**Kick-off: hot-swap fan module for a 2U rack server**

Our server customer needs a fan module that a technician can replace while the server runs. Six stand in a row in a cage on the system board. We plan 200,000 a year at a factory cost under 8 dollars.

**Duty**
- Carry 200 W out of the server at a 15 °C air rise, running continuously for five years in air of -10 to 70 °C.
- 12 V supply, 2 A running, 3 A at start or stall.
- A round-ended 12 mm test finger must not reach the blades from either air face.
- Plastics to UL 94 V-0.

**Swap**
- One hand, from above, no tools, neighbours in place, 15 N of thumb force at most.
- Mass under 200 g. Latched, it must hold a 40 N upward pull, which is a 20 g transport shock.

**Cage (fixed)**
- Pocket 64.6 x 40.8 mm inside, walls 50 mm high, server lid 68 mm above the pocket floor. Air crosses the 40.8 mm direction.
- One end wall has a central window, 6 mm wide and 8 mm high, upper edge 43 mm above the floor. Below it stands a key 5 mm wide, 4 mm high and 1.5 mm deep.
- At the other end a header rises from the floor: four 0.64 mm pins of equal height at 2.54 mm pitch, centred, 3.7 mm from the wall. Two taller 2 mm guide pins stand 5.6 mm apart, 3.8 mm further in.
- The header may lie 0.4 mm off true, pocket play included. Ground must connect first, then 12 V, then the two signals.

**Fan body**
- We'll also sell the bare fan for fixed mounting, so it keeps the standard 60 mm square flange with four holes on a 50 mm square.

**Our shop**
We make small fans, with our own presses, moulds and winders. We have no welding line, and assembly labour is our dearest item, so no screws.

## Design

**What the slot and the duty ask**

The air needed is 200 W / (1.2 kg/m³ x 1005 J/kgK x 15 K) = 0.011 m³/s, or 0.013 m³/s at 70 °C, where air weighs 1.03 kg/m³. The standard flange sets a 60 mm body. The usual depths are 25 and 38 mm; I take 38 mm, because the longer duct has room for deep blades and straightening struts.

Three loads matter: 40 N upward on the latched module, the thumb on the release, and a rotor at 12,000 rpm for about 44,000 hours.

**A guard and a carrier in what the fan leaves**

A 38 mm fan in a 40.8 mm pocket leaves 2.8 mm for two guards and all play. A moulded carrier would have grilles about 1 mm thick, with spokes that flex toward the blades. I fold the carrier from 1 mm galvanised steel instead: a U with a grille in each cheek and two return lips. It measures 38 + 2 x 0.2 + 2 x 1 = 40.4 mm across. One folded blank also needs no welding.

The fan slides into the U. Two foam pads, 1.5 mm thick and squeezed to 1 mm, push its flanges against the lips. A moulded side piece closes the open side. Its four pegs snap into the fan's own mounting holes and its four keys sit in notches in the lips, so no screw is needed and the fan stays standard. With this 1.2 mm plate the module is 64.2 mm long.

Each grille has twelve curved spokes 1.6 mm wide, with gaps of about 10 mm; eight would leave about 15 mm and let the test finger through. Eight wider ones of 2.4 mm would still leave about 14 mm and gain no open area, as 8 x 2.4 = 12 x 1.6 = 19.2 mm.

**One pinch that releases and lifts**

A loop handle with 20 mm of finger room would reach about 80 mm, and the lid is at 68 mm. So I use the empty corner between the fan's round duct and square flanges. The side piece has a finger pocket there, and the module's top stays at 60.5 mm. The thumb presses a latch tab at the opposite end.

The latch rests bent against the pocket wall for years in warm air. A plastic arm would relax, so it is a 0.7 mm leaf of spring-tempered C45 steel, 14 mm wide, held by three rivets. It leans out 4.5° through a slot in the carrier. A lanced catch, ramped below and square on top, enters the cage window.

From the top rivet to the tab is 47 mm, of which the first 4 mm belong to the 27 mm wide root. Stiffness is 3 x 205,000 / (43³ / 0.40 + (47³ - 43³) / 0.77) = 2.7 N/mm. The catch clears the wall after about 4.4 mm of tab travel from the free position, at 12 N. At about 5.5 mm the leaf meets the fan's flat side, which stops it at 15 N. Stress at the foot of the narrow leaf is then 15 N x 43 mm / 1.14 mm³ = 570 MPa. The 1 mm corners there may add half of that, which still stays under the roughly 1,000 MPa yield of spring-tempered C45.

**Meeting the header blind**

A plug fixed to the module would force the header's error into the contacts. Mine hangs between fingers and ledges of the side piece with 0.5 mm of float each way. Funnels 4.2 mm wide at the mouth gather the guide pins. The header's pins are equal in height, so the plug sets the sequence: its contacts sit 1.0 mm (ground), 1.7 mm (12 V) and 2.4 mm (signals) above its mouth. The carrier stands on the pocket floor, so the contacts don't take the seating push. A notch in the carrier clears the cage key; turned round, the side piece would land on it.

**Moving the air**

The duct throat is 57 mm and the hub 36 mm, which leaves π(28.5² - 18²) = 1,530 mm². The required flow passes at 7.2 m/s, in air of 70 °C at 8.4 m/s. Five blades run with a tip gap of 0.5 to 0.7 mm at 1,257 rad/s x 28 mm = 35 m/s. Each sweeps 62°, 310° in all, so they don't overlap along the axis and the impeller leaves a two-part mould without slides.

**A motor that the cost allows**

A three-phase motor starts smoothly but needs six power transistors. The 8 dollar aim decides for one phase: four coils in series, four transistors and one Hall sensor. Such a motor can stick at dead centre, so the air gap narrows along each tooth from about 1.15 to 0.4 mm and the rotor parks to one side. Cost also decides for a bonded ferrite magnet over neodymium. It is 18 mm long over a 10 mm stack, inside a drawn steel cup that carries the flux.

The ring-shaped driver board sits under the stator. Its circuit, which is not drawn here, has to limit current and turn on slowly, because it is plugged in live.

**Five years at speed**

A sleeve bearing is cheaper but loses its oil over such a life in warm air. I use two 3 x 8 x 4 mm ball bearings in one turned brass tube, so that both seats are cut in one chucking. A spring compressed by 2 mm at 1.5 N/mm preloads them with 3 N. A clip on the shaft's far end takes the reaction and keeps the rotor in.

**Processes at 200,000 a year**

- Carrier, latch and laminations come from progressive dies, which ask for rounded corners and bend radii near the sheet thickness or more. The latch is formed soft, then hardened and coated.
- The frame is glass-filled PBT V0, moulded round the tube; slides form its flats and ribbed corners. Die-cast aluminium would be heavier at the same walls and need machining.
- The impeller, also PBT, is moulded over shaft and cup.
- The side piece is PC-ABS V0. Windows in its plate let the mould reach behind the barbs without slides.
- The plug is PA6 V0 and needs one slide.
- The shaft is turned, hardened and ground.
- Bearings, magnet, clip, rivets, pins, contacts and wire are bought.

**Order of assembly**

1. Mould the frame round the tube.
2. Press pins into an insulator, fit both insulators to the stack, wind it and solder on the board. Bond this stator to the tube.
3. Mould the impeller, glue in the magnet and balance with putty.
4. Fit bearings, spring, rotor and clip, then stick on the label.
5. Rivet the latch into the carrier, add the pads and slide in the fan.
6. Push the contacts into the plug, snap the plug into the side piece, and push that home.

**Check against the brief**

- 200 W at 15 °C rise: to be tested against the server's resistance.
- 2 A running, 3 A at start: to be tested. The rating is 1.8 A, and the limiter is to be set to 2.7 A.
- Five years, -10 to 70 °C: to be tested. At 1.8 A the 0.5 mm wire carries 9 A/mm², which relies on air drawn through the motor. The winding's temperature and the bearings' grease life at 70 °C have to be worked out first.
- Test finger: met at both faces, where its round end enters the 10 mm gaps by about 3 mm. The blades lie over 6 mm behind the grille's outer face at the inlet and about 10 mm at the outlet. The centre opening exposes only the hub's face at the inlet and the fixed motor seat at the outlet.
- V-0 plastics: the mouldings' grades are V-0, but their data sheets must show it for walls down to about 0.5 mm, as at the plug's funnels; to be tested for the foam, the label film, the magnet's binder and the leads' insulation.
- Pocket and lid: met, 64.2 x 40.4 mm in 64.6 x 40.8 mm with the latch pressed to the wall, 60.5 mm high.
- Header 0.4 mm off: to be tested. The plug floats 0.5 mm, but the side piece's keys have 0.2 mm of play of their own, so the worst case across the pocket is 0.6 mm. The 2.3 mm guide holes have 0.15 mm of play round their 2 mm pins, and 0.5 + 0.15 = 0.65 mm just covers it; the contacts then sit 0.1 mm off their pins. The 0.05 mm left is too little for moulding errors, so the float must grow or the keys fit closer.
- Contact order: met, in steps of 0.7 mm.
- 40 N pull: to be tested. The catch's crown bears 40 / (2.0 x 0.7) = 29 MPa, but the load also passes the side piece's pegs and keys. The pegs stand on short arms that bend hard as they snap in: up to 1.5 x 1.05 x 0.6 / 4² = 5.9% strain, where PC-ABS takes about 2.5% once. These need lower barbs and thinner arms, then a trial first.
- Thumb force: met by calculation, 12 N to clear the catch. Strip 0.03 mm too thick makes it 13.6 N, so the strip's thickness and the lean need close tolerances. Pressing on to the stop takes about 15 N, which the release doesn't need.
- One hand, from above, no tools, neighbours in place: to be tested. It lifts straight out without tools, but the grip's edge overhangs the fingertip by 1.5 mm at its ends and 0.3 mm in the middle, and between one module's tab and the next one's grip there is only about 8 mm plus the cage wall. The pocket's back wall must lean in under the edge, as a longer edge would narrow that gap.
- Mass: met, 162 g.
- Standard flange: met, 60 mm square, 4.5 mm holes on 50 mm.
- 8 dollars: not costed, which has to be done before release. The single-phase motor, ferrite magnet, one-blank carrier and screwless assembly serve it.

design.py (build123d, millimetres) builds the pieces and their assembly, and ends with product, the parts list, where each made piece names the folder of its shop programs. Its other words: bodies: what moves as one, the first standing still; joins: how the copies of a body hold; joints: a tree, each at 0 in the pose drawn; stops: copies that meet at the end of a range; cables: drawn only; order: each copy with the way it comes from, and how far; show: about six seconds of the product at work; set: formed after fitting; part_of: the larger machine; in_place: wound, tied or threaded where it sits; limbs: a latch, tab or flap that bends as part of its piece; yearly: how many are made in a year; spec: the ratings, loads, sizes and flows of such a product; tools: tool points with their payload; tolerances: datums, sizes and fits that matter, by piece. Part 1 of 2:

FILE: design.py
"""Hot-swap server fan module: a 60 x 38 brushless fan in a steel carrier with a spring latch."""
from math import acos, cos, degrees, radians, sin, tan

from build123d import *


# Fan frame, standard "fan 60". The fan's pieces lie along z: 0 is the outlet face, DEPTH the inlet.
FAN, DEPTH, FLANGE, CORNER_R, EDGE_R = 60, 38, 4, 4, 0.5
HOLE_PITCH, HOLE_D = 50, 4.5
FLAT_W, FLAT_SUNK = 20, 0.25
DUCT_R, FLARE_R, FLARE_Z, BELL_R, BELL_Z = 30, 32.8, 18, 32.3, 30
RIB_R, RIB_W, RIB_Z, RIB_ANGLE = 31.3, 1.6, (20.6, 28), 34
BORE_R, THROAT_Z, MOUTH_R, INLET_Z = 28.5, 12, 31.5, 33
SEAT_R, SEAT_H, SEAT_WALL = 18, 7.3, 1.6  # its rim stops a rotor that is pushed in
STRUT_W, STRUT_H, STRUT_R, STRUT_AT, STRUT_ANGLE = 2.4, 6.3, 20.5, 25, 29
CHANNEL_ANGLE, CHANNEL_SIDES, CHANNEL_DEEP, CHANNEL_WALL = 242, (-2.7, 4.4), 2.8, 1.2
EXIT_X, EXIT_W, EXIT_H, EXIT_L, KEEPER, KEEPER_GAP = -15.5, 6, 2.9, 7, 1, 1
FLOOR_T, SEAT_RIBS, SEAT_RIB_W, STEP_Z = 2.2, 12, 1.6, 5.5  # they put the motor's rocking well over its running speed
WELL_R, TOOL_W, TOOL_R, BOSS_R, BOSS_FLAT = 7.25, 6.6, 11.5, 6.5, 5.9
LABEL_D, LABEL_T, LABEL_SUNK = 30, 0.2, 0.3  # thickness and recess
DRAFT, SHUT_OFF = 0.6, 3

# Bearings, tube and shaft
BEARING_BORE, BEARING_OD, BEARING_W = 3, 8, 4  # 693ZZ in H6 seats
TUBE_D, TUBE_BORE, TUBE_Z, TUBE_L, TUBE_KNURL, LEAD_IN = 10, 7, 2.8, 23.2, 9, 0.3
SHAFT_D, SHAFT_Z, SHAFT_L, KNURL_D, KNURL_L = 2.99, 1.1, 32.9, 2.6, 3.5
GROOVE_D, GROOVE_W, CLIP_D, CLIP_T = 2.3, 0.65, 6, 0.6  # DIN 6799 2.3
SPRING_WIRE, SPRING_D, SPRING_L, SPRING_FREE = 0.4, 4.2, 3.5, 5.5

# Stator: four teeth in series, each with 32 turns of 0.5 wire, wound in alternate senses: 0.5 ohm, 0.85 mH, 8 V of back-EMF at full speed
POLES, LAMINATIONS, LAMINATION_T, STACK_Z = 4, 20, 0.5, 13.5
STATOR_R, SHOE_R, YOKE_R, TOOTH_W, SLOT_MOUTH, SHOE_OFFSET = 13.5, 12, 6.8, 4, 2.5, 0.8
DIMPLE_D, DIMPLE_GRIP, DIMPLE_H, DIMPLE_R = 1, 0.02, 0.25, 6.6
LINER, LINER_H, LINER_R, COIL_BUILD, WIRE_D, NEEDLE = 0.8, 2.2, 13.1, 3.4, 0.5, 1.4
PIN_D, PIN_L, PIN_R, PIN_GRIP, POST_D, POST_HOLE = 0.8, 7, 12.2, 2.5, 2.4, 0.79
PIN_ANGLES, KEY_ANGLE = (90, 180, 270), 45  # the winding ends on the first two pins; with the third the board fits one way only
BOARD_D, BOARD_HOLE, BOARD_T, BOARD_Z, PIN_HOLE = 32, 14, 1, 6, 1
HALL_R, HALL_ADVANCE = 13.6, 6  # the sensor lies under the magnet's end, so many degrees before a slot
LEAD_D, LEAD_HOLE, LEAD_R, LEAD_STEP = 1.2, 0.8, 14.2, 8.5  # 24 AWG

# Rotor. It turns anticlockwise about z.
HUB_R, HUB_Z, HUB_TOP, HUB_WALL, HUB_DRAFT = 18, 8, 36, 2, 1
CUP_D, CUP_T, CUP_H, CUP_CORNER, CUP_HOLE = 33, 0.8, 25, 2.4, 6
KEY_HOLE, KEY_R, KEY_HOLES = 2.5, 5.5, 4
VENTS, VENT_D, VENT_R = 8, 3.6, 10.2
CELLS, CELL_R, CELL_DEEP, CELL_WALL = 12, (12.9, 15), 1.1, 1.2  # pockets for balancing putty
MAGNET_D, MAGNET_BORE, MAGNET_L, STOP_W, STOP_R = 31.3, 27.8, 18, 1.4, 14.2
BLADES, BLADE_SWEEP, CAMBER, ROOT_R, TIP_R = 5, 62, 0.3, 17, 28
ROOT_Z, TIP_Z, ROOT_T, TIP_T = (9.5, 30), (13, 32), 2.4, 1.5  # trailing and leading edge, thickness along z

# Carrier. It, the latch and the side piece are drawn as they stand.
SHEET, BEND_R, HEIGHT, WEB_H = 1, 0.8, 60, 57.5
WEB_X, LIP_X, CHEEK_Y, LIP_Y = -31, FAN / 2, 19.2, 15.7  # inner faces, and the lips' edge
GRILLE, GRILLE_R, RING_R, RING_HOLE_R, PILOT_D = 52.4, 31.3, 17, 14.6, 4
SPOKE_R, SPOKE_AT, SPOKE_ANGLE = 13.6, 21.8, 100
SPOKES, SPOKE_W = (12, 12), (1.6, 1.6)  # outlet, inlet: the gaps stop a 12 mm test finger
SLOT_W, SLOT_Z, NOTCH_W, NOTCH_H = 20, 15.5, 6, 5.5
KEY_Y, KEY_W, KEY_H, KEY_PLAY, KEY_TAPER = 17.6, 1.4, 3, (0.2, 0.3), 12
NICK_D, NICK_X = 1.6, (-2, 3.5)
PAD_W, PAD_L, PAD_T, PAD_Y = 3, 40, 1.5, 16.8  # foam on the web, squeezed by a third, keeps the fan's flanges on the lips
RIVETS, RIVET_D, RIVET_HOLE, RIVET_SINK = [(0, 11), (-9.5, 6), (9.5, 6)], 2.5, 2.6, 3.6

# Latch, of spring-tempered carbon strip
LEAF_T, LEAF_W, LEAF_R, LEAF_Z, LEAN = 0.7, 14, 1.1, 16.5, 4.5
KNEE_Z, NECK_X, NECK_Z, CURL_Z, TAB_DROP = 48, -30.3, 54, 57.7, 1
ROOT_W, ROOT_SPAN, ROOT_HOLE = 27, (2, 15), 2.8
CATCH_Z, CATCH_W, CATCH_L, CATCH_H = 42.5, 4.4, 6.5, 1.2
PRESS = 5.8  # degrees until the leaf meets the frame

# Side piece and plug
SIDE_T, SIDE_Y, SIDE_Z, LEDGE_Z = 1.2, 19.2, 1.5, 50.7
SIDE_X = LIP_X + SHEET
ARM_Y, ARM_T, ARM_L, ARM_TOP, ARM_H, CLEAR_R = 14.9, 1.05, 8, 57.3, 9, 33.1
BARB, PEG_D, WINDOW_W = 0.6, 4, 2.2
HOOK_L, HOOK_H, HOOK_REACH, HOOK_WINDOW, FINGER_H, LEDGE_L = 2.4, 2, 1.5, (2.9, 4), 2.8, 6
GRIP_X, GRIP_W, GRIP_T, GRIP_TOP, GRIP_HOLLOW, BACK_X = (13, 25.3), 21.4, 1.5, 60.5, 1.2, 23.8
PLUG_T, PLUG_W, PLUG_H, PLUG_PITCH, FLOAT = 3.6, 11.2, 10, 2.54, 0.5  # for a header of 0.64 square pins on a 2.54 grid
FOOT_L, FOOT_H, GUIDE_X, GUIDE_PITCH, GUIDE_D, FUNNEL_D = 8.2, 5, -3.8, 5.6, 2.3, 4.2  # for the header's two pointed guide pins of 2
EAR_Z, EAR_H, EAR_L, EAR_W = 3, (1.2, 2), 1.7, 6  # unequal ears: the plug fits its holder one way only
CONTACT_W, CONTACT_L, LANCE_Z, LANCE_L, LANCE_H = 1.6, 7, 2.5, 2, 0.4
CONTACT_Z = (1.7, 1, 2.4, 2.4)  # +12 V, ground, tachometer, speed command: ground makes first and the signals last

PLAY = 0.1
LOW = (Align.CENTER, Align.CENTER, Align.MIN)
STACK_H = LAMINATIONS * LAMINATION_T
CUP_TOP = HUB_TOP - HUB_WALL
CUP_Z = CUP_TOP - CUP_H
CUP_BORE = CUP_D - 2 * CUP_T
POST_H = LINER + COIL_BUILD
COIL_Z = STACK_Z - POST_H
COLLAR_H = STACK_Z - BOARD_Z - BOARD_T
SPRING_Z = TUBE_Z + TUBE_L
BOSS_Z = SPRING_Z + SPRING_L
SECTIONS = [k / 6 for k in range(7)]
PLUG_X = SIDE_X - FLOAT - PLUG_T / 2
PLUG_BACK = SIDE_X - FOOT_L - 2 * FLOAT
FINGER_Y = PLUG_W / 2 + FLOAT
HOOK_Z = SIDE_Z + EAR_Z - PLAY - FINGER_H / 2
WAYS = [((k - 1.5) * PLUG_PITCH, z) for k, z in enumerate(CONTACT_Z)]
POCKET = [(SIDE_X, LEDGE_Z), (BACK_X + 3, LEDGE_Z + 0.25), (BACK_X, LEDGE_Z + 3.2), (BACK_X, GRIP_TOP - 1)]
CORE_R = BORE_R - THROAT_Z * tan(radians(SHUT_OFF))
LEAD_ANGLES = [CHANNEL_ANGLE + degrees(sum(CHANNEL_SIDES) / 2 / LEAD_R) + (k - 1.5) * LEAD_STEP for k in range(4)]


def polar(r, angle):
    return r * cos(radians(angle)), r * sin(radians(angle))


def turned(*points):
    """A solid of revolution about z from (radius, z) points."""
    with BuildPart() as solid:
        with BuildSketch(Plane.XZ):
            Polygon(*points, align=None)
        revolve(axis=Axis.Z)
    return solid.part


def ring(bore, outside, height):
    return turned((bore / 2, 0), (outside / 2, 0), (outside / 2, height), (bore / 2, height))


def air_passage():
    """Flared outlet, throat and bell mouth, flattened where they near the frame's sides."""
    inlet_r = BORE_R + (INLET_Z - THROAT_Z) * tan(radians(DRAFT))
    with BuildPart() as passage:
        with BuildSketch(Plane.XZ):
            with BuildLine():
                Polyline((MOUTH_R, DEPTH), (0, DEPTH), (0, 0), (MOUTH_R, 0), (BORE_R, THROAT_Z), (inlet_r, INLET_Z))
                RadiusArc((inlet_r, INLET_Z), (MOUTH_R, DEPTH), 7)
            make_face()
        revolve(axis=Axis.Z)
        for z, run in ((0, THROAT_Z), (DEPTH, DEPTH - THROAT_Z)):
            with BuildSketch(Plane.XY.offset(z)):
                Rectangle(*[2 * (BORE_R + PLAY + run * tan(radians(DRAFT)))] * 2)
            if not z:
                with BuildSketch(Plane.XY.offset(THROAT_Z)):
                    Rectangle(*[2 * (BORE_R + PLAY)] * 2)
        loft(ruled=True, mode=Mode.INTERSECT)
        # lands that carry the struts and the wire channel across the flare
        foot = STRUT_ANGLE + degrees(acos((STRUT_AT**2 + BORE_R**2 - STRUT_R**2) / (2 * STRUT_AT * BORE_R)))
        with BuildSketch(Plane.XY.offset(THROAT_Z)):
            with PolarLocations(FAN / 2, 4, foot):
                Rectangle(10, 2 * STRUT_W)
            with PolarLocations(FAN / 2, 1, CHANNEL_ANGLE), Locations((0, sum(CHANNEL_SIDES) / 2)):
                Rectangle(10, CHANNEL_SIDES[1] - CHANNEL_SIDES[0] + 3 * CHANNEL_WALL)
        extrude(amount=-THROAT_Z, taper=1, mode=Mode.SUBTRACT)
        Cone(CORE_R, BORE_R, THROAT_Z, align=LOW)
    return passage.part


def struts():
    """Four curved struts, thinner toward the blades, and the wire channel's body."""
    with BuildPart() as part:
        with BuildSketch(Plane.XZ):
            with Locations((STRUT_R, 0)):
                half = [(STRUT_W / 2 - 0.2, 0), (STRUT_W / 2, EDGE_R), (STRUT_W / 3, STRUT_H)]
                Polygon(*half, *[(-x, z) for x, z in half[::-1]], align=None)
        arc = revolve(axis=Axis.Z, revolution_arc=60, mode=Mode.PRIVATE).rotate(Axis.Z, 85)
        with PolarLocations(STRUT_AT, 4, STRUT_ANGLE):
            add(arc)
        with BuildSketch():
            with PolarLocations(BORE_R - 4, 1, CHANNEL_ANGLE), Locations((0, sum(CHANNEL_SIDES) / 2 + 0.4)):
                Rectangle(20, CHANNEL_SIDES[1] - CHANNEL_SIDES[0] + 2 * CHANNEL_WALL + 0.8)
        extrude(amount=CHANNEL_DEEP + CHANNEL_WALL, taper=1)
        add(ring(2 * SEAT_R - SEAT_WALL, 2 * BORE_R + 1, STRUT_H), mode=Mode.INTERSECT)
    return part.part


def wire_way():
    """The groove from under the board, the window through the flange with two lips that the leads are squeezed past, and the recess behind it."""
    with BuildPart() as way:
        with BuildSketch():
            with PolarLocations(LEAD_R - 2.5, 1, CHANNEL_ANGLE), Locations((0, CHANNEL_SIDES[0])):
                Rectangle(FAN / 2, CHANNEL_SIDES[1] - CHANNEL_SIDES[0], align=Align.MIN)
        extrude(amount=CHANNEL_DEEP, taper=1)
        with BuildSketch():
            with Locations((EXIT_X, -FAN / 2)):
                Rectangle(EXIT_W, 2 * EXIT_H)
        extrude(amount=FLANGE + 0.2, taper=1)
        with BuildSketch():
            with Locations((EXIT_X, -FAN / 2 - KEEPER)):
                Rectangle(3 * EXIT_W, 4 * KEEPER)
                Rectangle(KEEPER_GAP + PLAY, 4 * KEEPER, mode=Mode.SUBTRACT)
        extrude(amount=FLANGE + 0.2, taper=-DRAFT, mode=Mode.SUBTRACT)
        with BuildSketch(Plane.XZ.offset(FAN / 2)), Locations((EXIT_X - EXIT_W / 2, FLANGE + EXIT_L / 2)):
            Rectangle(2 * EXIT_W, EXIT_L)
        extrude(amount=-EXIT_H, taper=1)
    return way.part


def well(grow=0.0):
    """The room for the shaft's clip, with a slot for the tool that pushes it on."""
    with BuildSketch() as plan:
        Circle(WELL_R + grow)
        with Locations((TOOL_R / 2, 0)):
            RectangleRounded(TOOL_R + 2 * grow, TOOL_W + 2 * grow, 1 + grow)
    return plan.sketch


def motor_seat():
    """A ribbed dish with the label's recess, and the boss that grips the tube and carries the stack. Its flat keys the stator."""
    floor = LABEL_SUNK + FLOOR_T
    with BuildPart() as seat:
        add(turned((0, LABEL_SUNK), (LABEL_D / 2 + 0.3, LABEL_SUNK), (LABEL_D / 2 + 0.3, 0), (SEAT_R - EDGE_R, 0), (SEAT_R, EDGE_R),
                   (SEAT_R - 0.1, SEAT_H), (SEAT_R - SEAT_WALL + 0.1, SEAT_H), (SEAT_R - SEAT_WALL, floor), (0, floor)))
        with BuildSketch(Plane.XY.offset(floor)):
            add(well(SEAT_WALL))
        extrude(amount=STEP_Z - floor, taper=1)
        with BuildSketch(Plane.XY.offset(floor)):
            for angle in [(k + 0.5) * 360 / SEAT_RIBS for k in range(SEAT_RIBS)]:
                if not LEAD_ANGLES[0] < angle < LEAD_ANGLES[-1]:
                    with PolarLocations(WELL_R, 1, angle):
                        Rectangle(SEAT_R - SEAT_WALL / 2 - WELL_R, SEAT_RIB_W, align=(Align.MIN, Align.CENTER))
        extrude(amount=STEP_Z - floor, taper=1)
        with Locations((0, 0, STEP_Z)):
            Cone(BOSS_R + 0.1, BOSS_R, STACK_Z - STEP_Z, align=LOW)
        with BuildSketch(Plane.XY.offset(STACK_Z)), PolarLocations(BOSS_FLAT + 1, 1, -KEY_ANGLE):
            Rectangle(2, TUBE_D)
        extrude(amount=BOARD_Z - STACK_Z, taper=DRAFT, mode=Mode.SUBTRACT)
        extrude(well(), amount=TUBE_Z, taper=1, mode=Mode.SUBTRACT)
        Cylinder(TUBE_D / 2, STACK_Z, align=LOW, mode=Mode.SUBTRACT)
    return seat.part


def make_frame():
    with BuildPart(mode=Mode.PRIVATE) as block:
        with BuildSketch():
            RectangleRounded(FAN, FAN, CORNER_R)
        extrude(amount=DEPTH)
        fillet(block.faces().filter_by(Plane.XY).edges(), EDGE_R)
    with BuildPart() as frame:
        # flanges and duct
        with BuildSketch(Plane.XZ):
            with BuildLine():
                Polyline((BELL_R, DEPTH - FLANGE), (FAN * 0.75, DEPTH - FLANGE + 0.25), (FAN * 0.75, DEPTH), (0, DEPTH), (0, 0),
                         (FAN * 0.75, 0), (FAN * 0.75, FLANGE - 0.25), (FLARE_R, FLANGE), (DUCT_R, FLARE_Z), (DUCT_R, BELL_Z))
                TangentArc((DUCT_R, BELL_Z), (BELL_R, DEPTH - FLANGE), tangent=(0, 1))
            make_face()
            with Locations(*[(0, z) for z in RIB_Z]):
                RectangleRounded(2 * RIB_R, RIB_W, 0.4)
            split(bisect_by=Plane.YZ)
        revolve(axis=Axis.Z)
        # flats, and two lengthwise ribs in each corner
        with BuildSketch():
            with PolarLocations(0, 4), Locations((polar(RIB_R, RIB_ANGLE)[1], 0), (-polar(RIB_R, RIB_ANGLE)[1], 0)):
                Rectangle(RIB_W, FAN + 5)
            Circle(RIB_R + PLAY, mode=Mode.INTERSECT)
            with PolarLocations(0, 2, angular_range=180):
                Rectangle(FLAT_W, FAN + 5)
        extrude(amount=DEPTH)
        add(block.part, mode=Mode.INTERSECT)
        with BuildSketch(Plane.XY.offset(FLANGE)):
            Rectangle(FAN + 5, FAN + 5)
            Rectangle(FAN - 2 * FLAT_SUNK, FAN - 2 * FLAT_SUNK, mode=Mode.SUBTRACT)
        extrude(amount=DEPTH - 2 * FLANGE, mode=Mode.SUBTRACT)
        add(air_passage(), mode=Mode.SUBTRACT)
        add(motor_seat())
        add(struts())
        add(wire_way(), mode=Mode.SUBTRACT)
        with GridLocations(HOLE_PITCH, HOLE_PITCH, 2, 2):
            Cylinder(HOLE_D / 2, DEPTH, align=LOW, mode=Mode.SUBTRACT)
    return frame.part


def make_tube():
    bore, seat, r = TUBE_BORE / 2, BEARING_OD / 2, TUBE_D / 2
    with BuildPart() as tube:
        add(turned((seat, 0), (r, 0), (r, TUBE_L), (seat, TUBE_L), (seat, TUBE_L - BEARING_W), (bore, TUBE_L - BEARING_W),
                   (bore, BEARING_W), (seat, BEARING_W)))
        foot, *_, top = tube.faces().filter_by(Plane.XY).sort_by(Axis.Z)
        chamfer(top.edges() + foot.inner_wires()[0].edges(), LEAD_IN)
    return tube.part


def make_shaft():
    groove_z = TUBE_Z - SHAFT_Z - GROOVE_W
    with BuildPart() as shaft:
        Cylinder(SHAFT_D / 2, SHAFT_L - KNURL_L, align=LOW)
        with Locations((0, 0, SHAFT_L - KNURL_L)):
            Cylinder(KNURL_D / 2, KNURL_L, align=LOW)
        chamfer(shaft.edges().filter_by(GeomType.CIRCLE).group_by(Axis.Z)[0], LEAD_IN)
        with Locations((0, 0, groove_z)):
            add(ring(GROOVE_D, 2 * SHAFT_D, GROOVE_W), mode=Mode.SUBTRACT)
    return shaft.part


def star(grow=0.0, outside=STATOR_R, mouth=SLOT_MOUTH):
    """The stator's yoke, teeth and shoes; grow thickens them into the slots."""
    with BuildSketch() as plan:
        Circle(outside)
        Circle(SHOE_R - grow, mode=Mode.SUBTRACT)
        if mouth:
            with PolarLocations(SHOE_R, POLES, 180 / POLES):
                Rectangle(6, mouth, mode=Mode.SUBTRACT)
        Circle(YOKE_R + grow)
        with PolarLocations(SHOE_R / 2, POLES):
            Rectangle(SHOE_R, TOOTH_W + 2 * grow)
    return plan.sketch


def make_lamination():
    """The air gap narrows along each shoe, so the rotor parks 5 degrees past dead centre. Half-sheared dimples lock the stack in the die."""
    with BuildSketch(mode=Mode.PRIVATE) as quarter:
        with Locations(polar(SHOE_OFFSET, 180 / POLES)):
            Circle(STATOR_R - SHOE_OFFSET)
        Polygon((0, 0), polar(2 * STATOR_R, -180 / POLES), polar(2 * STATOR_R, 180 / POLES), align=None, mode=Mode.INTERSECT)
    with BuildPart() as lamination:
        with BuildSketch() as plan:
            with PolarLocations(0, POLES):
                add(quarter.sketch)
            add(star(), mode=Mode.INTERSECT)
            fillet([v for v in plan.vertices() if Vector(v).length < SHOE_R + PLAY], 0.4)
            Circle(TUBE_D / 2 + 0.02, mode=Mode.SUBTRACT)
        extrude(amount=LAMINATION_T)
        with PolarLocations(DIMPLE_R, POLES):
            Cylinder(DIMPLE_D / 2, LAMINATION_T + DIMPLE_H, align=LOW)
            Cylinder((DIMPLE_D - DIMPLE_GRIP) / 2, DIMPLE_H, align=LOW, mode=Mode.SUBTRACT)
    return lamination.part


def make_insulator():
    """z = 0 lies on the stack's end. The liners reach into the slots; the end turns lie between the collar, which seats the board,
    and a flange on each shoe. The pins' posts stand in the flanges, so the slots are open from end to end."""
    inner, outer, bore = YOKE_R + LINER + PLAY, SHOE_R - LINER - PLAY, BOSS_R + 2 * PLAY
    with BuildPart() as insulator:
        add(turned((outer, LINER), (SHOE_R + PLAY, LINER), (SHOE_R, POST_H), (outer + PLAY, POST_H)))
        with BuildSketch(Plane.XY.offset(LINER)), PolarLocations(SHOE_R, POLES, 180 / POLES):
            Rectangle(6, SLOT_MOUTH + 0.4)
        extrude(amount=COIL_BUILD, taper=-2, mode=Mode.SUBTRACT)
        with BuildSketch(Plane.XY.offset(-LINER_H)):
            add(star(LINER + PLAY, LINER_R, SLOT_MOUTH + 0.4))
        extrude(amount=LINER_H + LINER)
        with BuildSketch():
            add(star(PLAY, STATOR_R + 1, 0))
        extrude(amount=-LINER_H, mode=Mode.SUBTRACT)
        with Locations((0, 0, LINER)):
            Cone(inner, inner - PLAY, COLLAR_H - LINER, align=LOW)
        with BuildSketch():
            Circle(bore)
            with PolarLocations(BOSS_FLAT + 1.5 * PLAY + 1, 1, KEY_ANGLE):
                Rectangle(2, TUBE_D, mode=Mode.SUBTRACT)
        extrude(amount=COLLAR_H, taper=-DRAFT, mode=Mode.SUBTRACT)
        with PolarLocations(DIMPLE_R, POLES):
            Cylinder(DIMPLE_D / 2 + PLAY, DIMPLE_H + PLAY, align=LOW, mode=Mode.SUBTRACT)
        with Locations(*[polar(PIN_R, a) for a in PIN_ANGLES]):
            Cone(POST_D / 2, POST_D / 2 - PLAY / 2, POST_H, align=LOW)
            with Locations((0, 0, POST_H - PIN_GRIP)):
                Cylinder(POST_HOLE / 2, PIN_GRIP, align=LOW, mode=Mode.SUBTRACT)
    return insulator.part

def make_coil():
    """One tooth's turns about the tooth's axis x, short of the needle's lane in each slot, as one solid"""
    w, h = TOOTH_W + 2 * (LINER + PLAY), STACK_H + 2 * LINER
    with BuildPart() as coil:
        with BuildSketch(Plane.YZ):
            RectangleRounded(w + 2 * COIL_BUILD + NEEDLE, h + 2 * COIL_BUILD, COIL_BUILD)
            Rectangle(w, h, mode=Mode.SUBTRACT)
        extrude(amount=SHOE_R)
        with BuildSketch():
            Circle(SHOE_R - LINER - 2 * PLAY)
            Circle(YOKE_R + LINER + 2 * PLAY, mode=Mode.SUBTRACT)
            with PolarLocations(SHOE_R / 2, POLES, 180 / POLES):
                Rectangle(SHOE_R, NEEDLE, mode=Mode.SUBTRACT)
            Polygon((0, 0), polar(2 * SHOE_R, -180 / POLES), polar(2 * SHOE_R, 180 / POLES), align=None, mode=Mode.INTERSECT)
        extrude(amount=STACK_H, both=True, mode=Mode.INTERSECT)
    return coil.part


def make_board():
    with BuildPart() as board:
        with BuildSketch():
            Circle(BOARD_D / 2)
            Circle(BOARD_HOLE / 2, mode=Mode.SUBTRACT)
            with Locations(*[polar(PIN_R, a) for a in PIN_ANGLES]):
                Circle(PIN_HOLE / 2, mode=Mode.SUBTRACT)
            with Locations(*[polar(LEAD_R, a) for a in LEAD_ANGLES]):
                Circle(LEAD_HOLE / 2, mode=Mode.SUBTRACT)
        extrude(amount=BOARD_T)
    return board.part


def dome(d, z0, z1, corner):
    """A round plug from z0 to z1 with its top edge rounded."""
    with BuildPart() as plug:
        with Locations((0, 0, z0)):
            Cylinder(d / 2, z1 - z0, align=LOW)
        fillet(plug.edges().sort_by(Axis.Z)[-1], corner)
    return plug.part


def make_cup():
    """Open at z = 0. The hub's plastic runs through the inner holes in its top; the outer ones vent the motor."""
    with BuildPart() as cup:
        add(dome(CUP_D, 0, CUP_H, CUP_CORNER + CUP_T))
        add(dome(CUP_BORE, 0, CUP_H - CUP_T, CUP_CORNER), mode=Mode.SUBTRACT)
        Cylinder(CUP_HOLE / 2, CUP_H, align=LOW, mode=Mode.SUBTRACT)
        with PolarLocations(KEY_R, KEY_HOLES):
            Cylinder(KEY_HOLE / 2, CUP_H, align=LOW, mode=Mode.SUBTRACT)
        with PolarLocations(VENT_R, VENTS, 180 / VENTS):
            Cylinder(VENT_D / 2, CUP_H, align=LOW, mode=Mode.SUBTRACT)
    return cup.part


def blade_line(u, r=TIP_R):
    """The blade's middle at u, 0 at the trailing edge to 1 at the leading: its plane, and (radius, z) at the root and at r."""
    rise = u + CAMBER * u * (1 - u)
    root_z, tip_z = [z0 + (z1 - z0) * rise for z0, z1 in (ROOT_Z, TIP_Z)]
    return Plane.XZ.rotated((0, 0, u * BLADE_SWEEP)), (ROOT_R, root_z), (r, root_z + (tip_z - root_z) * (r - ROOT_R) / (TIP_R - ROOT_R))


def under_blades(r=TIP_R + 10, bottom=-10):
    """All that lies on the outlet side of the blades and of the ramps from one blade to the next."""
    with BuildPart() as sector:
        for sections in ([(u, 0) for u in SECTIONS], [(1, 0), (0, 360 / BLADES)]):
            for u, turn in sections:
                plane, root, rim = blade_line(u, r)
                with BuildSketch(plane.rotated((0, 0, turn))):
                    Polygon((ROOT_R, bottom), (r, bottom), rim, root, align=None)
            loft()
    with BuildPart() as zone:
        with PolarLocations(0, BLADES):
            add(sector.part)
    return zone.part


def make_impeller():
    """Air enters the motor under the hub's rim and leaves by the vents in its face. The rotor is balanced to G6.3 in two planes:
    with putty in the pockets of the face, and inside the rim where it stands past the cup."""
    height, under, stop = HUB_TOP - HUB_Z, CUP_TOP - CUP_T, CUP_Z + MAGNET_L
    taper = height * tan(radians(HUB_DRAFT))
    with BuildPart(mode=Mode.PRIVATE) as blade:
        for u in SECTIONS:
            plane, (r0, z0), (r1, z1) = blade_line(u)
            half = 0.3 + 0.2 * sin(radians(180 * u))
            with BuildSketch(plane):
                Polygon((r0, z0 - half * ROOT_T), (r1, z1 - half * TIP_T), (r1, z1 + half * TIP_T), (r0, z0 + half * ROOT_T), align=None)
        loft()
    with BuildPart(mode=Mode.PRIVATE) as skirt:  # under the blades the hub's draft runs the other way
        with Locations((0, 0, HUB_Z)):
            Cone(HUB_R, HUB_R + taper, height, align=LOW)
        add(under_blades(), mode=Mode.INTERSECT)
    with BuildPart(mode=Mode.PRIVATE) as stops:  # ribs inside the cup that seat the magnet flush with its rim
        with BuildSketch(Plane.XY.offset(under)), PolarLocations(KEY_R, KEY_HOLES):
            Rectangle(CUP_D / 2, STOP_W, align=(Align.MIN, Align.CENTER))
        extrude(amount=stop - under, taper=DRAFT)
        add(dome(CUP_BORE, 0, under, CUP_CORNER), mode=Mode.INTERSECT)
        add(turned((0, stop), (STOP_R, stop), (STOP_R - 0.3, under - 3), (STOP_R - 2, under - 1), (0, under - 1)), mode=Mode.SUBTRACT)
    with BuildPart() as impeller:
        with Locations((0, 0, HUB_Z)):
            Cone(HUB_R - PLAY, HUB_R - PLAY - taper, height, align=LOW)
        fillet(impeller.edges().sort_by(Axis.Z)[-1], HUB_WALL)
        add(skirt.part)
        with PolarLocations(0, BLADES):
            add(blade.part)
        # inside: the cup's room, and the shaft's boss with its flange under the cup's holes
        add(dome(CUP_D, 0, CUP_TOP, CUP_CORNER + CUP_T), mode=Mode.SUBTRACT)
        add(turned((0, BOSS_Z), (CUP_HOLE / 2 + 0.2, BOSS_Z), (CUP_HOLE / 2 + 0.3, under - 1), (KEY_R + KEY_HOLE - 0.1, under - 1),
                   (KEY_R + KEY_HOLE, under), (KEY_R + KEY_HOLE, CUP_TOP), (0, CUP_TOP)))
        add(stops.part)
        add([Pos(0, 0, CUP_Z) * make_cup(), Pos(0, 0, SHAFT_Z) * make_shaft()], mode=Mode.SUBTRACT)
        with Locations((0, 0, CUP_TOP)), PolarLocations(VENT_R, VENTS, 180 / VENTS):
            Cone(VENT_D / 2, VENT_D / 2 - PLAY / 2, HUB_WALL, align=LOW, mode=Mode.SUBTRACT)
        with BuildSketch(Plane.XY.offset(HUB_TOP)):
            Circle(CELL_R[1])
            Circle(CELL_R[0], mode=Mode.SUBTRACT)
            with PolarLocations(CELL_R[1], CELLS):
                Rectangle(6, CELL_WALL, mode=Mode.SUBTRACT)
        extrude(amount=-CELL_DEEP, taper=2, mode=Mode.SUBTRACT)
    return impeller.part


def cheek_plan(nick_x, spokes, spoke_w):
    """One cheek between its bends, about the fan's axis, with its grille."""
    with BuildSketch(mode=Mode.PRIVATE) as spoke:
        with BuildLine(mode=Mode.PRIVATE):
            arc = CenterArc((SPOKE_AT, 0), SPOKE_R, 215, 120)
        SlotArc(arc, spoke_w)
    with BuildSketch(mode=Mode.PRIVATE) as openings:
        Rectangle(GRILLE, GRILLE)
        Circle(GRILLE_R, mode=Mode.INTERSECT)
        Circle(RING_R, mode=Mode.SUBTRACT)
        with PolarLocations(0, spokes, SPOKE_ANGLE):
            add(spoke.sketch, mode=Mode.SUBTRACT)
        fillet(openings.vertices(), 0.6)
    with BuildSketch() as cheek:
        with Locations((WEB_X + BEND_R, 0)):
            Rectangle(LIP_X - WEB_X - 2 * BEND_R, HEIGHT, align=(Align.MIN, Align.CENTER))
        fillet(cheek.vertices().group_by(Axis.X)[0].sort_by(Axis.Y)[-1], HEIGHT - WEB_H)
        add(openings.sketch, mode=Mode.SUBTRACT)
        Circle(RING_HOLE_R, mode=Mode.SUBTRACT)
        with Locations((HOLE_PITCH / 2, 0)), GridLocations(0, HOLE_PITCH, 1, 2):
            Circle(PILOT_D / 2, mode=Mode.SUBTRACT)
        with Locations((nick_x, 0)), GridLocations(0, HEIGHT + NICK_D / 3, 1, 2):  # where two punches meet
            Circle(NICK_D / 2, mode=Mode.SUBTRACT)
    return cheek.sketch


def web_plan():
    """The web between its bends as (y, z): the latch's slot, the notch for the cage's key, the rivet holes."""
    with BuildSketch() as web:
        Rectangle(2 * (CHEEK_Y - BEND_R), WEB_H, align=(Align.CENTER, Align.MIN))
        with Locations((0, SLOT_Z)):
            Rectangle(SLOT_W, HEIGHT, align=(Align.CENTER, Align.MIN), mode=Mode.SUBTRACT)
        Rectangle(NOTCH_W, 2 * NOTCH_H, mode=Mode.SUBTRACT)
        corners = [v for v in web.vertices() if abs(v.X) < SLOT_W / 2 + PLAY]
        fillet([v for v in corners if v.Y > SLOT_Z + PLAY], 4)
        fillet([v for v in corners if v.Y < SLOT_Z + PLAY], 1.5)
        with Locations(*RIVETS):
            Circle(RIVET_HOLE / 2, mode=Mode.SUBTRACT)
    return web.sketch


def lip_plan():
    """The rear lip beyond its bend as (y, z), with a notch at each end for the side piece's keys."""
    with BuildSketch() as lip:
        with Locations((LIP_Y, SIDE_Z)):
            Rectangle(CHEEK_Y - BEND_R - LIP_Y, HEIGHT - SIDE_Z, align=Align.MIN)
        with Locations((KEY_Y, SIDE_Z), (KEY_Y, HEIGHT)):
            RectangleRounded(KEY_W, 2 * KEY_H, 0.5, mode=Mode.SUBTRACT)
        fillet([v for v in lip.vertices() if v.X < KEY_Y and not SIDE_Z + PLAY < v.Y < HEIGHT - PLAY], 0.5)
    return lip.sketch


def make_carrier():
    with BuildPart() as carrier:
        for side, *cheek in zip((-1, 1), NICK_X, SPOKES, SPOKE_W):
            with BuildSketch(Plane.XZ.offset(-side * (CHEEK_Y + SHEET / 2))), Locations((0, HEIGHT / 2)):
                add(cheek_plan(*cheek))
            extrude(amount=SHEET / 2, both=True)
            for x, out, high in ((WEB_X + BEND_R, -1, WEB_H), (LIP_X - BEND_R, 1, HEIGHT)):
                with BuildSketch(), Locations((x, side * (CHEEK_Y - BEND_R))):
                    Circle(BEND_R + SHEET)
                    Circle(BEND_R, mode=Mode.SUBTRACT)
                    with Locations((out * SHEET, side * SHEET)):
                        Rectangle(2 * SHEET, 2 * SHEET, mode=Mode.INTERSECT)
                extrude(amount=high)
        with BuildSketch(Plane.YZ.offset(LIP_X)):
            add(lip_plan())
            mirror(about=Plane.YZ)
        extrude(amount=SHEET, dir=(1, 0, 0))
        with BuildSketch(Plane.YZ.offset(WEB_X)):
            add(web_plan())
        extrude(amount=-SHEET)
        with Locations(Plane.YZ.offset(WEB_X - SHEET)), Locations(*RIVETS):
            Cone(RIVET_SINK / 2, RIVET_HOLE / 2, (RIVET_SINK - RIVET_HOLE) / 2, align=LOW, mode=Mode.SUBTRACT)
    return carrier.part


def leaf_x(z):
    """The leaning leaf's outer face at height z."""
    return WEB_X - (z - LEAF_Z) * tan(radians(LEAN))


def latch_plan(length):
    """The latch seen flat as (y, z): the root with its rivet holes, and the leaf up to length."""
    with BuildSketch() as plan:
        with Locations((0, ROOT_SPAN[0])):
            Rectangle(ROOT_W, ROOT_SPAN[1] - ROOT_SPAN[0], align=(Align.CENTER, Align.MIN))
            Rectangle(LEAF_W, length - ROOT_SPAN[0], align=(Align.CENTER, Align.MIN))
        Rectangle(NOTCH_W + 1, 2 * NOTCH_H + 1, mode=Mode.SUBTRACT)
        fillet([v for v in plan.vertices() if v.Y < LEAF_Z], 1)
        with Locations(*RIVETS):
            Circle(ROOT_HOLE / 2, mode=Mode.SUBTRACT)
    return plan.sketch


def leaf_line():
    """The strip's middle as (x, z), from the root's edge to where the curl begins."""
    return [(WEB_X + LEAF_T / 2, ROOT_SPAN[0]), (WEB_X + LEAF_T / 2, LEAF_Z), (leaf_x(KNEE_Z) + LEAF_T / 2, KNEE_Z), (NECK_X, NECK_Z), (NECK_X, CURL_Z)]


def make_latch():
    r = LEAF_R + LEAF_T / 2
    with BuildPart() as latch:
        with BuildSketch(Plane.XZ):
            with BuildLine():
                FilletPolyline(*leaf_line(), radius=r)
                CenterArc((NECK_X - r, CURL_Z), r, 0, 180)
                Line((NECK_X - 2 * r, CURL_Z), (NECK_X - 2 * r, CURL_Z - TAB_DROP))
            trace(line_width=LEAF_T)
        extrude(amount=ROOT_W / 2, both=True)
        with BuildSketch(Plane.YZ.offset(WEB_X)):
            add(latch_plan(2 * HEIGHT))
        extrude(amount=10, both=True, mode=Mode.INTERSECT)
        # the catch: a lanced hood, square on top and ramped below
        face = Plane((leaf_x(CATCH_Z), 0, CATCH_Z), x_dir=(0, -1, 0), z_dir=(-cos(radians(LEAN)), 0, -sin(radians(LEAN))))
        for sunk, mode in ((0, Mode.ADD), (LEAF_T, Mode.SUBTRACT)):
            with Locations(face.offset(-sunk)):
                add(hood(), mode=mode)
    return latch.part


def hood():
    """The catch's shape, standing on z = 0 with its cut face at y = 0."""
    with BuildPart() as part:
        with BuildSketch(Plane.XZ):
            Trapezoid(CATCH_W, CATCH_H, 45, align=(Align.CENTER, Align.MIN))
        extrude(amount=CATCH_L)
        with BuildSketch(Plane.YZ):
            Polygon((-CATCH_L, 0), (0, 0), (0, CATCH_H), align=None)
        extrude(amount=CATCH_W, both=True, mode=Mode.INTERSECT)
    return part.part


def windows():
    """The ways of the mould's pins through the side piece's plate to the catch face of each barb. Each leans toward its arm."""
    outer, lean = SIDE_X + SIDE_T, radians(SHUT_OFF - DRAFT)
    with BuildPart() as part:
        with BuildSketch(Plane.YZ.offset(outer)), Locations((ARM_Y + WINDOW_W / 2 - 0.13, HEIGHT / 2)), GridLocations(0, HOLE_PITCH, 1, 2):
            RectangleRounded(WINDOW_W, PEG_D, 0.5)
        extrude(amount=(outer - HOLE_PITCH / 2 - 0.8) / cos(lean), dir=(-1, -tan(lean), 0), taper=SHUT_OFF)
        with BuildSketch(Plane.YZ.offset(outer)), Locations((FINGER_Y - HOOK_WINDOW[0] / 2 + 0.25, HOOK_Z)):
            Rectangle(*HOOK_WINDOW)
        extrude(amount=(outer - PLUG_BACK) / cos(lean), dir=(-1, tan(lean), 0), taper=SHUT_OFF)
        mirror(about=Plane.XZ)
    return part.part


def grip():
    """The top plate, hollowed for a fingertip, on the finger pocket's floor, back wall and gussets."""
    (x0, x1), half = GRIP_X, GRIP_W / 2
    with BuildPart(mode=Mode.PRIVATE) as plate:
        with BuildSketch(Plane.YZ.offset(x1)), Locations((0, GRIP_TOP - GRIP_T / 2)):
            Rectangle(2 * GRIP_W, GRIP_T)
        extrude(amount=-x1, taper=DRAFT)
        with BuildSketch() as plan:
            with BuildLine():
                Polyline((x1, half), (x0, half - 0.2), (x0, 0.2 - half), (x1, -half))
                SagittaArc((x1, -half), (x1, half), GRIP_HOLLOW)
            make_face()
            fillet(plan.vertices().group_by(Axis.X)[0], 3)
            fillet(plan.vertices().group_by(Axis.X)[-1], 0.8)
        extrude(amount=2 * HEIGHT, dir=(0, 0, 1), mode=Mode.INTERSECT)
        fillet(plate.faces().sort_by(Axis.Z)[-1].edges(), EDGE_R)
    with BuildPart() as part:
        with BuildSketch(Plane.XZ):
            Polygon(*POCKET, (x0 + 3, GRIP_TOP - 1), (x0 + 3, GRIP_TOP - 2.3), (BACK_X - 1.4, LEDGE_Z + 2.6),
                    (BACK_X + 2.3, LEDGE_Z - 1.3), (SIDE_X, LEDGE_Z - 1.4), align=None)
        extrude(amount=half, both=True)
        with BuildSketch(Plane.YZ.offset(SIDE_X)):
            Rectangle(GRIP_W - 1, 3 * HEIGHT)
        extrude(amount=-x1, taper=DRAFT, mode=Mode.INTERSECT)
        with BuildSketch(Plane.YZ):
            Rectangle(GRIP_W - 0.8 - 2 * SIDE_T, 3 * HEIGHT)
        extrude(amount=BACK_X - 1.4, taper=DRAFT, mode=Mode.SUBTRACT)
        add(plate.part)
    return part.part


def make_side_piece():
    inner = Plane.YZ.offset(SIDE_X)
    with BuildPart() as side:
        # arms between the fan's flanges; the plug's ears lie between two long fingers and two ledges
        with BuildSketch(inner), Locations((0, HEIGHT / 2)), GridLocations(2 * ARM_Y - ARM_T, 2 * ARM_TOP - HEIGHT - ARM_H, 2, 2):
            Rectangle(ARM_T, ARM_H)
        extrude(amount=-ARM_L, taper=DRAFT)
        with Locations((0, 0, HEIGHT / 2)):
            Cylinder(CLEAR_R, DEPTH, rotation=(90, 0, 0), mode=Mode.SUBTRACT)
        for s, ear in zip((-1, 1), EAR_H):
            for z, length in ((HOOK_Z, SIDE_X - PLUG_BACK + HOOK_L), (HOOK_Z + FINGER_H + ear + 2 * PLAY, LEDGE_L)):
                with BuildSketch(inner), Locations((s * (FINGER_Y + SIDE_T / 2), z)):
                    Rectangle(SIDE_T, FINGER_H)
                extrude(amount=-length, taper=DRAFT)
        add(grip())
        # the plate over the carrier's lips, and its tapered keys
        with BuildSketch(inner):
            with Locations((0, SIDE_Z)):
                Rectangle(2 * SIDE_Y, HEIGHT - SIDE_Z, align=(Align.CENTER, Align.MIN))
            with Locations((0, LEDGE_Z)):
                RectangleRounded(2 * (ARM_Y - ARM_T), HEIGHT, 1, align=(Align.CENTER, Align.MIN), mode=Mode.SUBTRACT)
        extrude(amount=SIDE_T)
        with BuildSketch(inner), Locations((0, (HEIGHT + SIDE_Z) / 2)), GridLocations(2 * KEY_Y, HEIGHT - SIDE_Z - KEY_H + KEY_PLAY[1], 2, 2):
            RectangleRounded(KEY_W - 2 * KEY_PLAY[0], KEY_H - KEY_PLAY[1], 0.4)
        extrude(amount=-SHEET, taper=KEY_TAPER)
        # barbs: four pegs snap into the fan's holes, two hooks behind the plug
        add(windows(), mode=Mode.SUBTRACT)
        for s in (-1, 1):
            with Locations(Plane((HOLE_PITCH / 2, s * (ARM_Y - ARM_T / 2), HEIGHT / 2), x_dir=(1, 0, 0), z_dir=(0, s, 0))):
                with GridLocations(0, HOLE_PITCH, 1, 2):
                    add(peg())
            with BuildSketch(Plane.XY.offset(HOOK_Z)):
                Polygon(*[(PLUG_BACK - x, s * (FINGER_Y + y)) for x, y in ((0, -HOOK_REACH), (0.4, -HOOK_REACH), (HOOK_L, 0.3), (0, 0.3))], align=None)
            extrude(amount=HOOK_H / 2, both=True)
    return side.part


def peg():
    """A round barb, ramped toward -x, standing on the middle of its arm."""
    high = ARM_T / 2 + PLAY + BARB
    with BuildPart() as part:
        with BuildSketch(Plane.XZ):
            Polygon((-1.5, 0), (PEG_D / 2, 0), (PEG_D / 2, high), (0.8, high), (-1.5, ARM_T / 2 - 0.2), align=None)
        extrude(amount=PEG_D / 2 - 0.5, both=True)
        Cylinder(PEG_D / 2, high, align=LOW, mode=Mode.INTERSECT)
    return part.part


def contact_ways():
    """The plug's four cavities, each open to the top from its own floor."""
    with BuildPart() as ways:
        for y, z in WAYS:
            with BuildSketch(Plane.XY.offset(z)), Locations((0, y)):
                Rectangle(CONTACT_W + PLAY / 2, CONTACT_W + PLAY / 2)
            extrude(amount=PLUG_H - z, taper=-0.5)
    return ways.part


def lance_windows():
    with BuildPart() as part:
        with BuildSketch(Plane.YZ.offset(PLUG_T)), Locations(*[(y, z + LANCE_Z + LANCE_L / 2) for y, z in WAYS]):
            Rectangle(CONTACT_W - 0.3, LANCE_L + 0.4)
        extrude(amount=CONTACT_W / 2 - PLUG_T, taper=1)
    return part.part


def make_plug():
    """Blind-mate housing, mouth down. The funnels in its foot gather the header's guide pins from 1.8 off, before any contact meets."""
    front = (Align.MAX, Align.CENTER)
    with BuildPart() as plug:
        for length, z in ((FOOT_L, 0), (FOOT_L, FOOT_H), (PLUG_T, PLUG_H)):
            with BuildSketch(Plane.XY.offset(EAR_Z)), Locations((PLUG_T / 2, 0)):
                Rectangle(length, PLUG_W, align=front)
            extrude(amount=z - EAR_Z, taper=DRAFT)
        for s, ear in zip((-1, 1), EAR_H):
            with BuildSketch(Plane.XY.offset(EAR_Z)), Locations((PLUG_T / 2, s * PLUG_W / 2)):
                Rectangle(EAR_W, 2 * EAR_L, align=front)
            extrude(amount=ear, taper=DRAFT)
        with Locations((GUIDE_X, 0)), GridLocations(0, GUIDE_PITCH, 1, 2):
            add(turned((0, 0), (FUNNEL_D / 2, 0), (GUIDE_D / 2 + PLAY / 2, 1.6), (GUIDE_D / 2, FOOT_H), (0, FOOT_H)), mode=Mode.SUBTRACT)
        for y, z in WAYS:
            with Locations((0, y)):
                Cone(1, 0.5, z, align=LOW, mode=Mode.SUBTRACT)
        add([contact_ways(), lance_windows()], mode=Mode.SUBTRACT)
    return plug.part


def make_contact():
    """A crimp contact with its locking lance, without its spring fingers"""
    half = CONTACT_W / 2
    with BuildPart() as contact:
        Box(CONTACT_W, CONTACT_W, CONTACT_L, align=LOW)
        Box(0.7, 0.7, CONTACT_L - 2, align=LOW, mode=Mode.SUBTRACT)
        with BuildSketch(Plane.XZ):
            Polygon((half, LANCE_Z), (half + LANCE_H, LANCE_Z + LANCE_L), (half, LANCE_Z + LANCE_L), align=None)
        extrude(amount=half / 2, both=True)
    return contact.part


def make_rivet():
    """Semi-tubular rivet as set: the head on the latch at z = 0, the tail flared flush into the web's countersink."""
    grip, r, flare = LEAF_T + SHEET, RIVET_D / 2, (RIVET_SINK - RIVET_HOLE) / 2
    return turned((0, 0.7), (0, -grip + 0.7), (r - 0.5, -grip + 0.6), (RIVET_SINK / 2 - 0.2, -grip), (RIVET_SINK / 2, -grip),
                  (r, -grip + flare + 0.05), (r, 0), (0.9 * RIVET_D, 0), (0.9 * RIVET_D, 0.3), (r, 0.7))


def make_bearing():
    """The outer ring with its shields, and the inner ring with the balls as one bead"""
    with BuildPart() as outer:
        add(ring(6.8, BEARING_OD, BEARING_W))
        with Locations((0, 0, 0.3)):
            add(ring(4.4, 6.8, BEARING_W - 0.6))
        with Locations((0, 0, BEARING_W / 2)):
            Torus(2.75, 0.82, mode=Mode.SUBTRACT)
    with BuildPart() as inner:
        add(ring(BEARING_BORE, 4.3, BEARING_W))
        with Locations((0, 0, BEARING_W / 2)):
            Torus(2.75, 0.8)
    return outer.part, inner.part


def make_clip():
    with BuildPart() as clip:
        with BuildSketch():
            Circle(CLIP_D / 2)
            Circle(GROOVE_D / 2, mode=Mode.SUBTRACT)
            Rectangle(CLIP_D, 1.94, align=(Align.MAX, Align.CENTER), mode=Mode.SUBTRACT)
        extrude(amount=CLIP_T)
    return clip.part

def fan(z=0.0, angle=0.0):
    """A place on the fan's axis, z behind its outlet face."""
    return Location(Plane((0, -DEPTH / 2, HEIGHT / 2), x_dir=(-1, 0, 0), z_dir=(0, 1, 0))) * Location((0, 0, z), angle)


def lead(k, colour):
    """From the board along the channel, through the flange's window and up the corner recess into the plug."""
    board, side, y = LEAD_ANGLES[k], (k - 1.5) * LEAD_D * 1.05, (k - 1.5) * PLUG_PITCH
    at = lambda r, z, angle, across=0.0: list((fan(z, angle) * Pos(r, across)).position)
    out = [-polar(1, CHANNEL_ANGLE)[0], 0, polar(1, CHANNEL_ANGLE)[1]]
    return {"d": LEAD_D, "finish": f"{colour} plastic", "through": [["carrier", p, way] for p, way in (
        (at(LEAD_R, BOARD_Z, board), [0, -1, 0]),
        (at(SEAT_R - 2, 1.9, CHANNEL_ANGLE, side), out),
        (at(FAN / 2 - 3, 1.2, CHANNEL_ANGLE, side), out),
        ([-EXIT_X - side, CHANNEL_DEEP - DEPTH / 2, KEEPER + 0.9], [0, 1, 0]),
        ([-EXIT_X - side, FLANGE - DEPTH / 2, KEEPER + 0.8], [0, 1, 0]),
        ([EXIT_W - EXIT_X - 1, side - 11, KEEPER + 0.8], [1, 0, 0]),
        ([PLUG_X - side / 2, side - 11, PLUG_H], [0.2, 0, 1]),
        ([PLUG_X + 0.6 - side / 2, y - 3, SIDE_Z + PLUG_H + 3], [0, 1, 0]),
        ([PLUG_X, y, SIDE_Z + CONTACT_Z[k] + CONTACT_L], [0, 0, -1]))]}


def winding_wire(*points):
    """The wire from a pin to its coil, or from coil to coil, through (radius, angle, z) points."""
    places = [(fan(z, angle) * Pos(r, 0)).position for r, angle, z in points]
    return {"d": WIRE_D, "finish": "copper", "through": [["carrier", list(p), list((places[-1] - places[0]).normalized())] for p in places]}


if __name__ == "__main__":
    lamination, insulator, coil, contact, rivet = make_lamination(), make_insulator(), make_coil(), make_contact(), make_rivet()
    (outer_ring, inner_ring), pin = make_bearing(), Cylinder(PIN_D / 2, PIN_L, align=LOW)
    bearings = [TUBE_Z, TUBE_Z + TUBE_L - BEARING_W]
    assembly = Compound(children=[
        Location() * make_carrier(),  # Carrier-1
        Location() * make_latch(),  # Latch-1
        *[Location((WEB_X + LEAF_T, y, z), (0, 90, 0)) * rivet for y, z in RIVETS],  # Rivet
        *[Location((WEB_X, y, HEIGHT / 2), (0, 90, 0)) * Box(PAD_L, PAD_W, PAD_T, align=LOW) for y in (-PAD_Y, PAD_Y)],  # Pad
        Location() * make_side_piece(),  # Side piece-1
        Location((PLUG_X, 0, SIDE_Z)) * make_plug(),  # Plug-1
        *[Location((PLUG_X, y, SIDE_Z + z)) * contact for y, z in WAYS],  # Plug contact
        fan() * make_frame(),  # Frame-1
        fan(LABEL_SUNK - LABEL_T) * Cylinder(LABEL_D / 2, LABEL_T, align=LOW),  # Label-1
        fan(TUBE_Z) * make_tube(),  # Bearing tube-1
        *[fan(STACK_Z + k * LAMINATION_T) * lamination for k in range(LAMINATIONS)],  # Lamination
        fan(STACK_Z) * Rot(180, 0, 0) * insulator,  # Insulator-1
        fan(STACK_Z + STACK_H) * insulator,  # Insulator-2
        *[fan(STACK_Z + STACK_H / 2, k * 360 / POLES) * coil for k in range(POLES)],  # Coil
        *[fan(COIL_Z + PIN_GRIP - PIN_L, a) * Pos(PIN_R, 0) * pin for a in PIN_ANGLES],  # Terminal pin
        fan(BOARD_Z) * make_board(),  # Driver board-1
        *[fan(z) * outer_ring for z in bearings],  # Bearing outer ring
        *[fan(z) * inner_ring for z in bearings],  # Bearing inner ring
        fan() * make_impeller(),  # Impeller-1
        fan(CUP_Z) * make_cup(),  # Rotor cup-1
        fan(CUP_Z) * ring(MAGNET_BORE, MAGNET_D, MAGNET_L),  # Magnet ring-1
        fan(SHAFT_Z) * make_shaft(),  # Shaft-1
        fan(SPRING_Z) * ring(SPRING_D - 2 * SPRING_WIRE, SPRING_D, SPRING_L),  # Preload spring-1
        fan(TUBE_Z - CLIP_T) * make_clip(),  # Clip-1
    ])

STACK = [f"Lamination-{k + 1}" for k in range(LAMINATIONS)]
COILS, PINS, CONTACTS, RIVET_NAMES, PADS = [[f"{name}-{k + 1}" for k in range(count)] for name, count in (
    ("Coil", POLES), ("Terminal pin", len(PIN_ANGLES)), ("Plug contact", len(WAYS)), ("Rivet", len(RIVETS)), ("Pad", 2))]
BEARING = "ball bearing 693ZZ 3x8x4"
FRONT, REAR, UP = [0, -1, 0], [0, 1, 0], [0, 0, 1]

product = {
    "name": "Hot-swap server fan module 60 x 38",
    "yearly": 200000,
    "part_of": "rack server",
    "pieces": {
        "Carrier": {"folder": "carrier", "material": "galvanised steel DX51D", "finish": "zinc steel"},
        "Latch": {"folder": "latch", "material": "steel C45", "finish": "#a8305c paint"},
        "Side piece": {"folder": "side_piece", "material": "PC-ABS V0", "finish": "#2c3238 plastic"},
        "Plug": {"folder": "plug", "material": "PA6 V0", "finish": "black plastic"},
        "Pad": {"folder": "pad", "material": "foam", "finish": "black foam"},
        "Frame": {"folder": "frame", "material": "PBT-GF30 V0", "finish": "black plastic"},
        "Impeller": {"folder": "impeller", "material": "PBT-GF30 V0", "finish": "black plastic"},
        "Rotor cup": {"folder": "rotor_cup", "material": "steel DC01", "finish": "zinc steel"},
        "Shaft": {"folder": "shaft", "material": "stainless steel 420", "finish": "stainless steel"},
        "Bearing tube": {"folder": "bearing_tube", "material": "brass C360", "finish": "brass"},
        "Lamination": {"folder": "lamination", "material": "electrical steel M400-50A", "finish": "steel"},
        "Insulator": {"folder": "insulator", "material": "PBT-GF30 V0", "finish": "white plastic"},
        "Driver board": {"folder": "driver_board", "material": "FR4", "finish": "green plastic"},
        "Preload spring": {"folder": "preload_spring", "material": "spring steel", "finish": "steel"},
        "Label": {"folder": "label", "material": "PET", "finish": "white plastic"},
        "Coil": {"bought": "enamelled copper wire 0.5, winding of 32 turns", "material": "copper", "finish": "copper", "grams": 2.6},  # only the wire is bought
        # The knurl, 0.7 at its roots and 0.9 over its crests, is drawn plain at its mean
        "Terminal pin": {"bought": "knurled press-in terminal pin 0.8 x 7, tinned", "material": "brass C260", "finish": "tin"},
        "Magnet ring": {"bought": "bonded ferrite ring magnet 31.3 x 27.8 x 18, 4 poles", "finish": "dark grey plastic", "grams": 10.5},
        "Bearing outer ring": {"bought": BEARING, "material": "bearing steel 100Cr6", "finish": "steel", "grams": 0.6},
        "Bearing inner ring": {"bought": BEARING, "material": "bearing steel 100Cr6", "finish": "steel", "grams": 0.2},
        "Clip": {"bought": "DIN6799 2.3"},
        "Rivet": {"bought": "semi-tubular rivet 2.5 x 3", "material": "cold-heading steel C10C", "finish": "zinc steel", "set": True},
        "Plug contact": {"bought": "crimp socket contact with locking lance, for 0.64 square pins, 24 AWG, 3 A", "material": "phosphor bronze", "finish": "gold", "grams": 0.1},
    },
    "bodies": {"carrier": ["Carrier-1"],
               "rotor": ["Impeller-1", "Rotor cup-1", "Magnet ring-1", "Shaft-1", "Preload spring-1", "Clip-1", "Bearing inner ring-1", "Bearing inner ring-2"]},
    "joins": [
        ["Frame-1", "Bearing tube-1", "overmould"], ["Label-1", "Frame-1", "glue"],
        *[[name, "Bearing tube-1", "glue"] for name in STACK],
        *[[lower, upper, "press"] for lower, upper in zip(STACK, STACK[1:])],
        *[[coil, f"Insulator-{k}", "tie"] for coil in COILS for k in (1, 2)],
        *[[pin, other, how] for pin in PINS for other, how in (("Insulator-1", "press"), ("Driver board-1", "solder"))],
        *[[f"Bearing outer ring-{k}", "Bearing tube-1", "glue"] for k in (1, 2)],  # a push fit, with retaining compound against creep
        ["Impeller-1", "Rotor cup-1", "overmould"], ["Impeller-1", "Shaft-1", "overmould"], ["Magnet ring-1", "Rotor cup-1", "glue"],
        *[[rivet, "Carrier-1", "stake"] for rivet in RIVET_NAMES],
        ["Side piece-1", "Frame-1", "snap"], ["Plug-1", "Side piece-1", "snap"], *[[contact, "Plug-1", "snap"] for contact in CONTACTS],
        *[[pad, "Carrier-1", "glue"] for pad in PADS],
    ],
    "joints": [{"name": "spin", "type": "hinge", "on": "carrier", "moves": "rotor", "at": [0, 0, HEIGHT / 2], "axis": REAR}],
    "limbs": [{"name": "latch", "of": "Latch-1", "box": [[WEB_X - 6, -LEAF_W, LEAF_Z], [WEB_X + 2, LEAF_W, HEIGHT + 1]],
               "at": [WEB_X + LEAF_T / 2, 0, LEAF_Z], "axis": REAR, "range": [0, PRESS]}],
    "stops": [{"joint": "latch", "at": PRESS, "between": ["latch", "Frame-1"]}],
    "cables": [*[lead(k, colour) for k, colour in enumerate(("red", "black", "green", "yellow"))],
               *[winding_wire((PIN_R, a, COIL_Z - 0.6), (PIN_R - 1.5, a + 4, COIL_Z - 0.4), (PIN_R - 3, a + 10, COIL_Z)) for a in PIN_ANGLES[:2]],
               *[winding_wire(*[(YOKE_R + 1.4, a + turn, COIL_Z) for turn in (15, 45, 75)]) for a in (180, 270, 360)]],
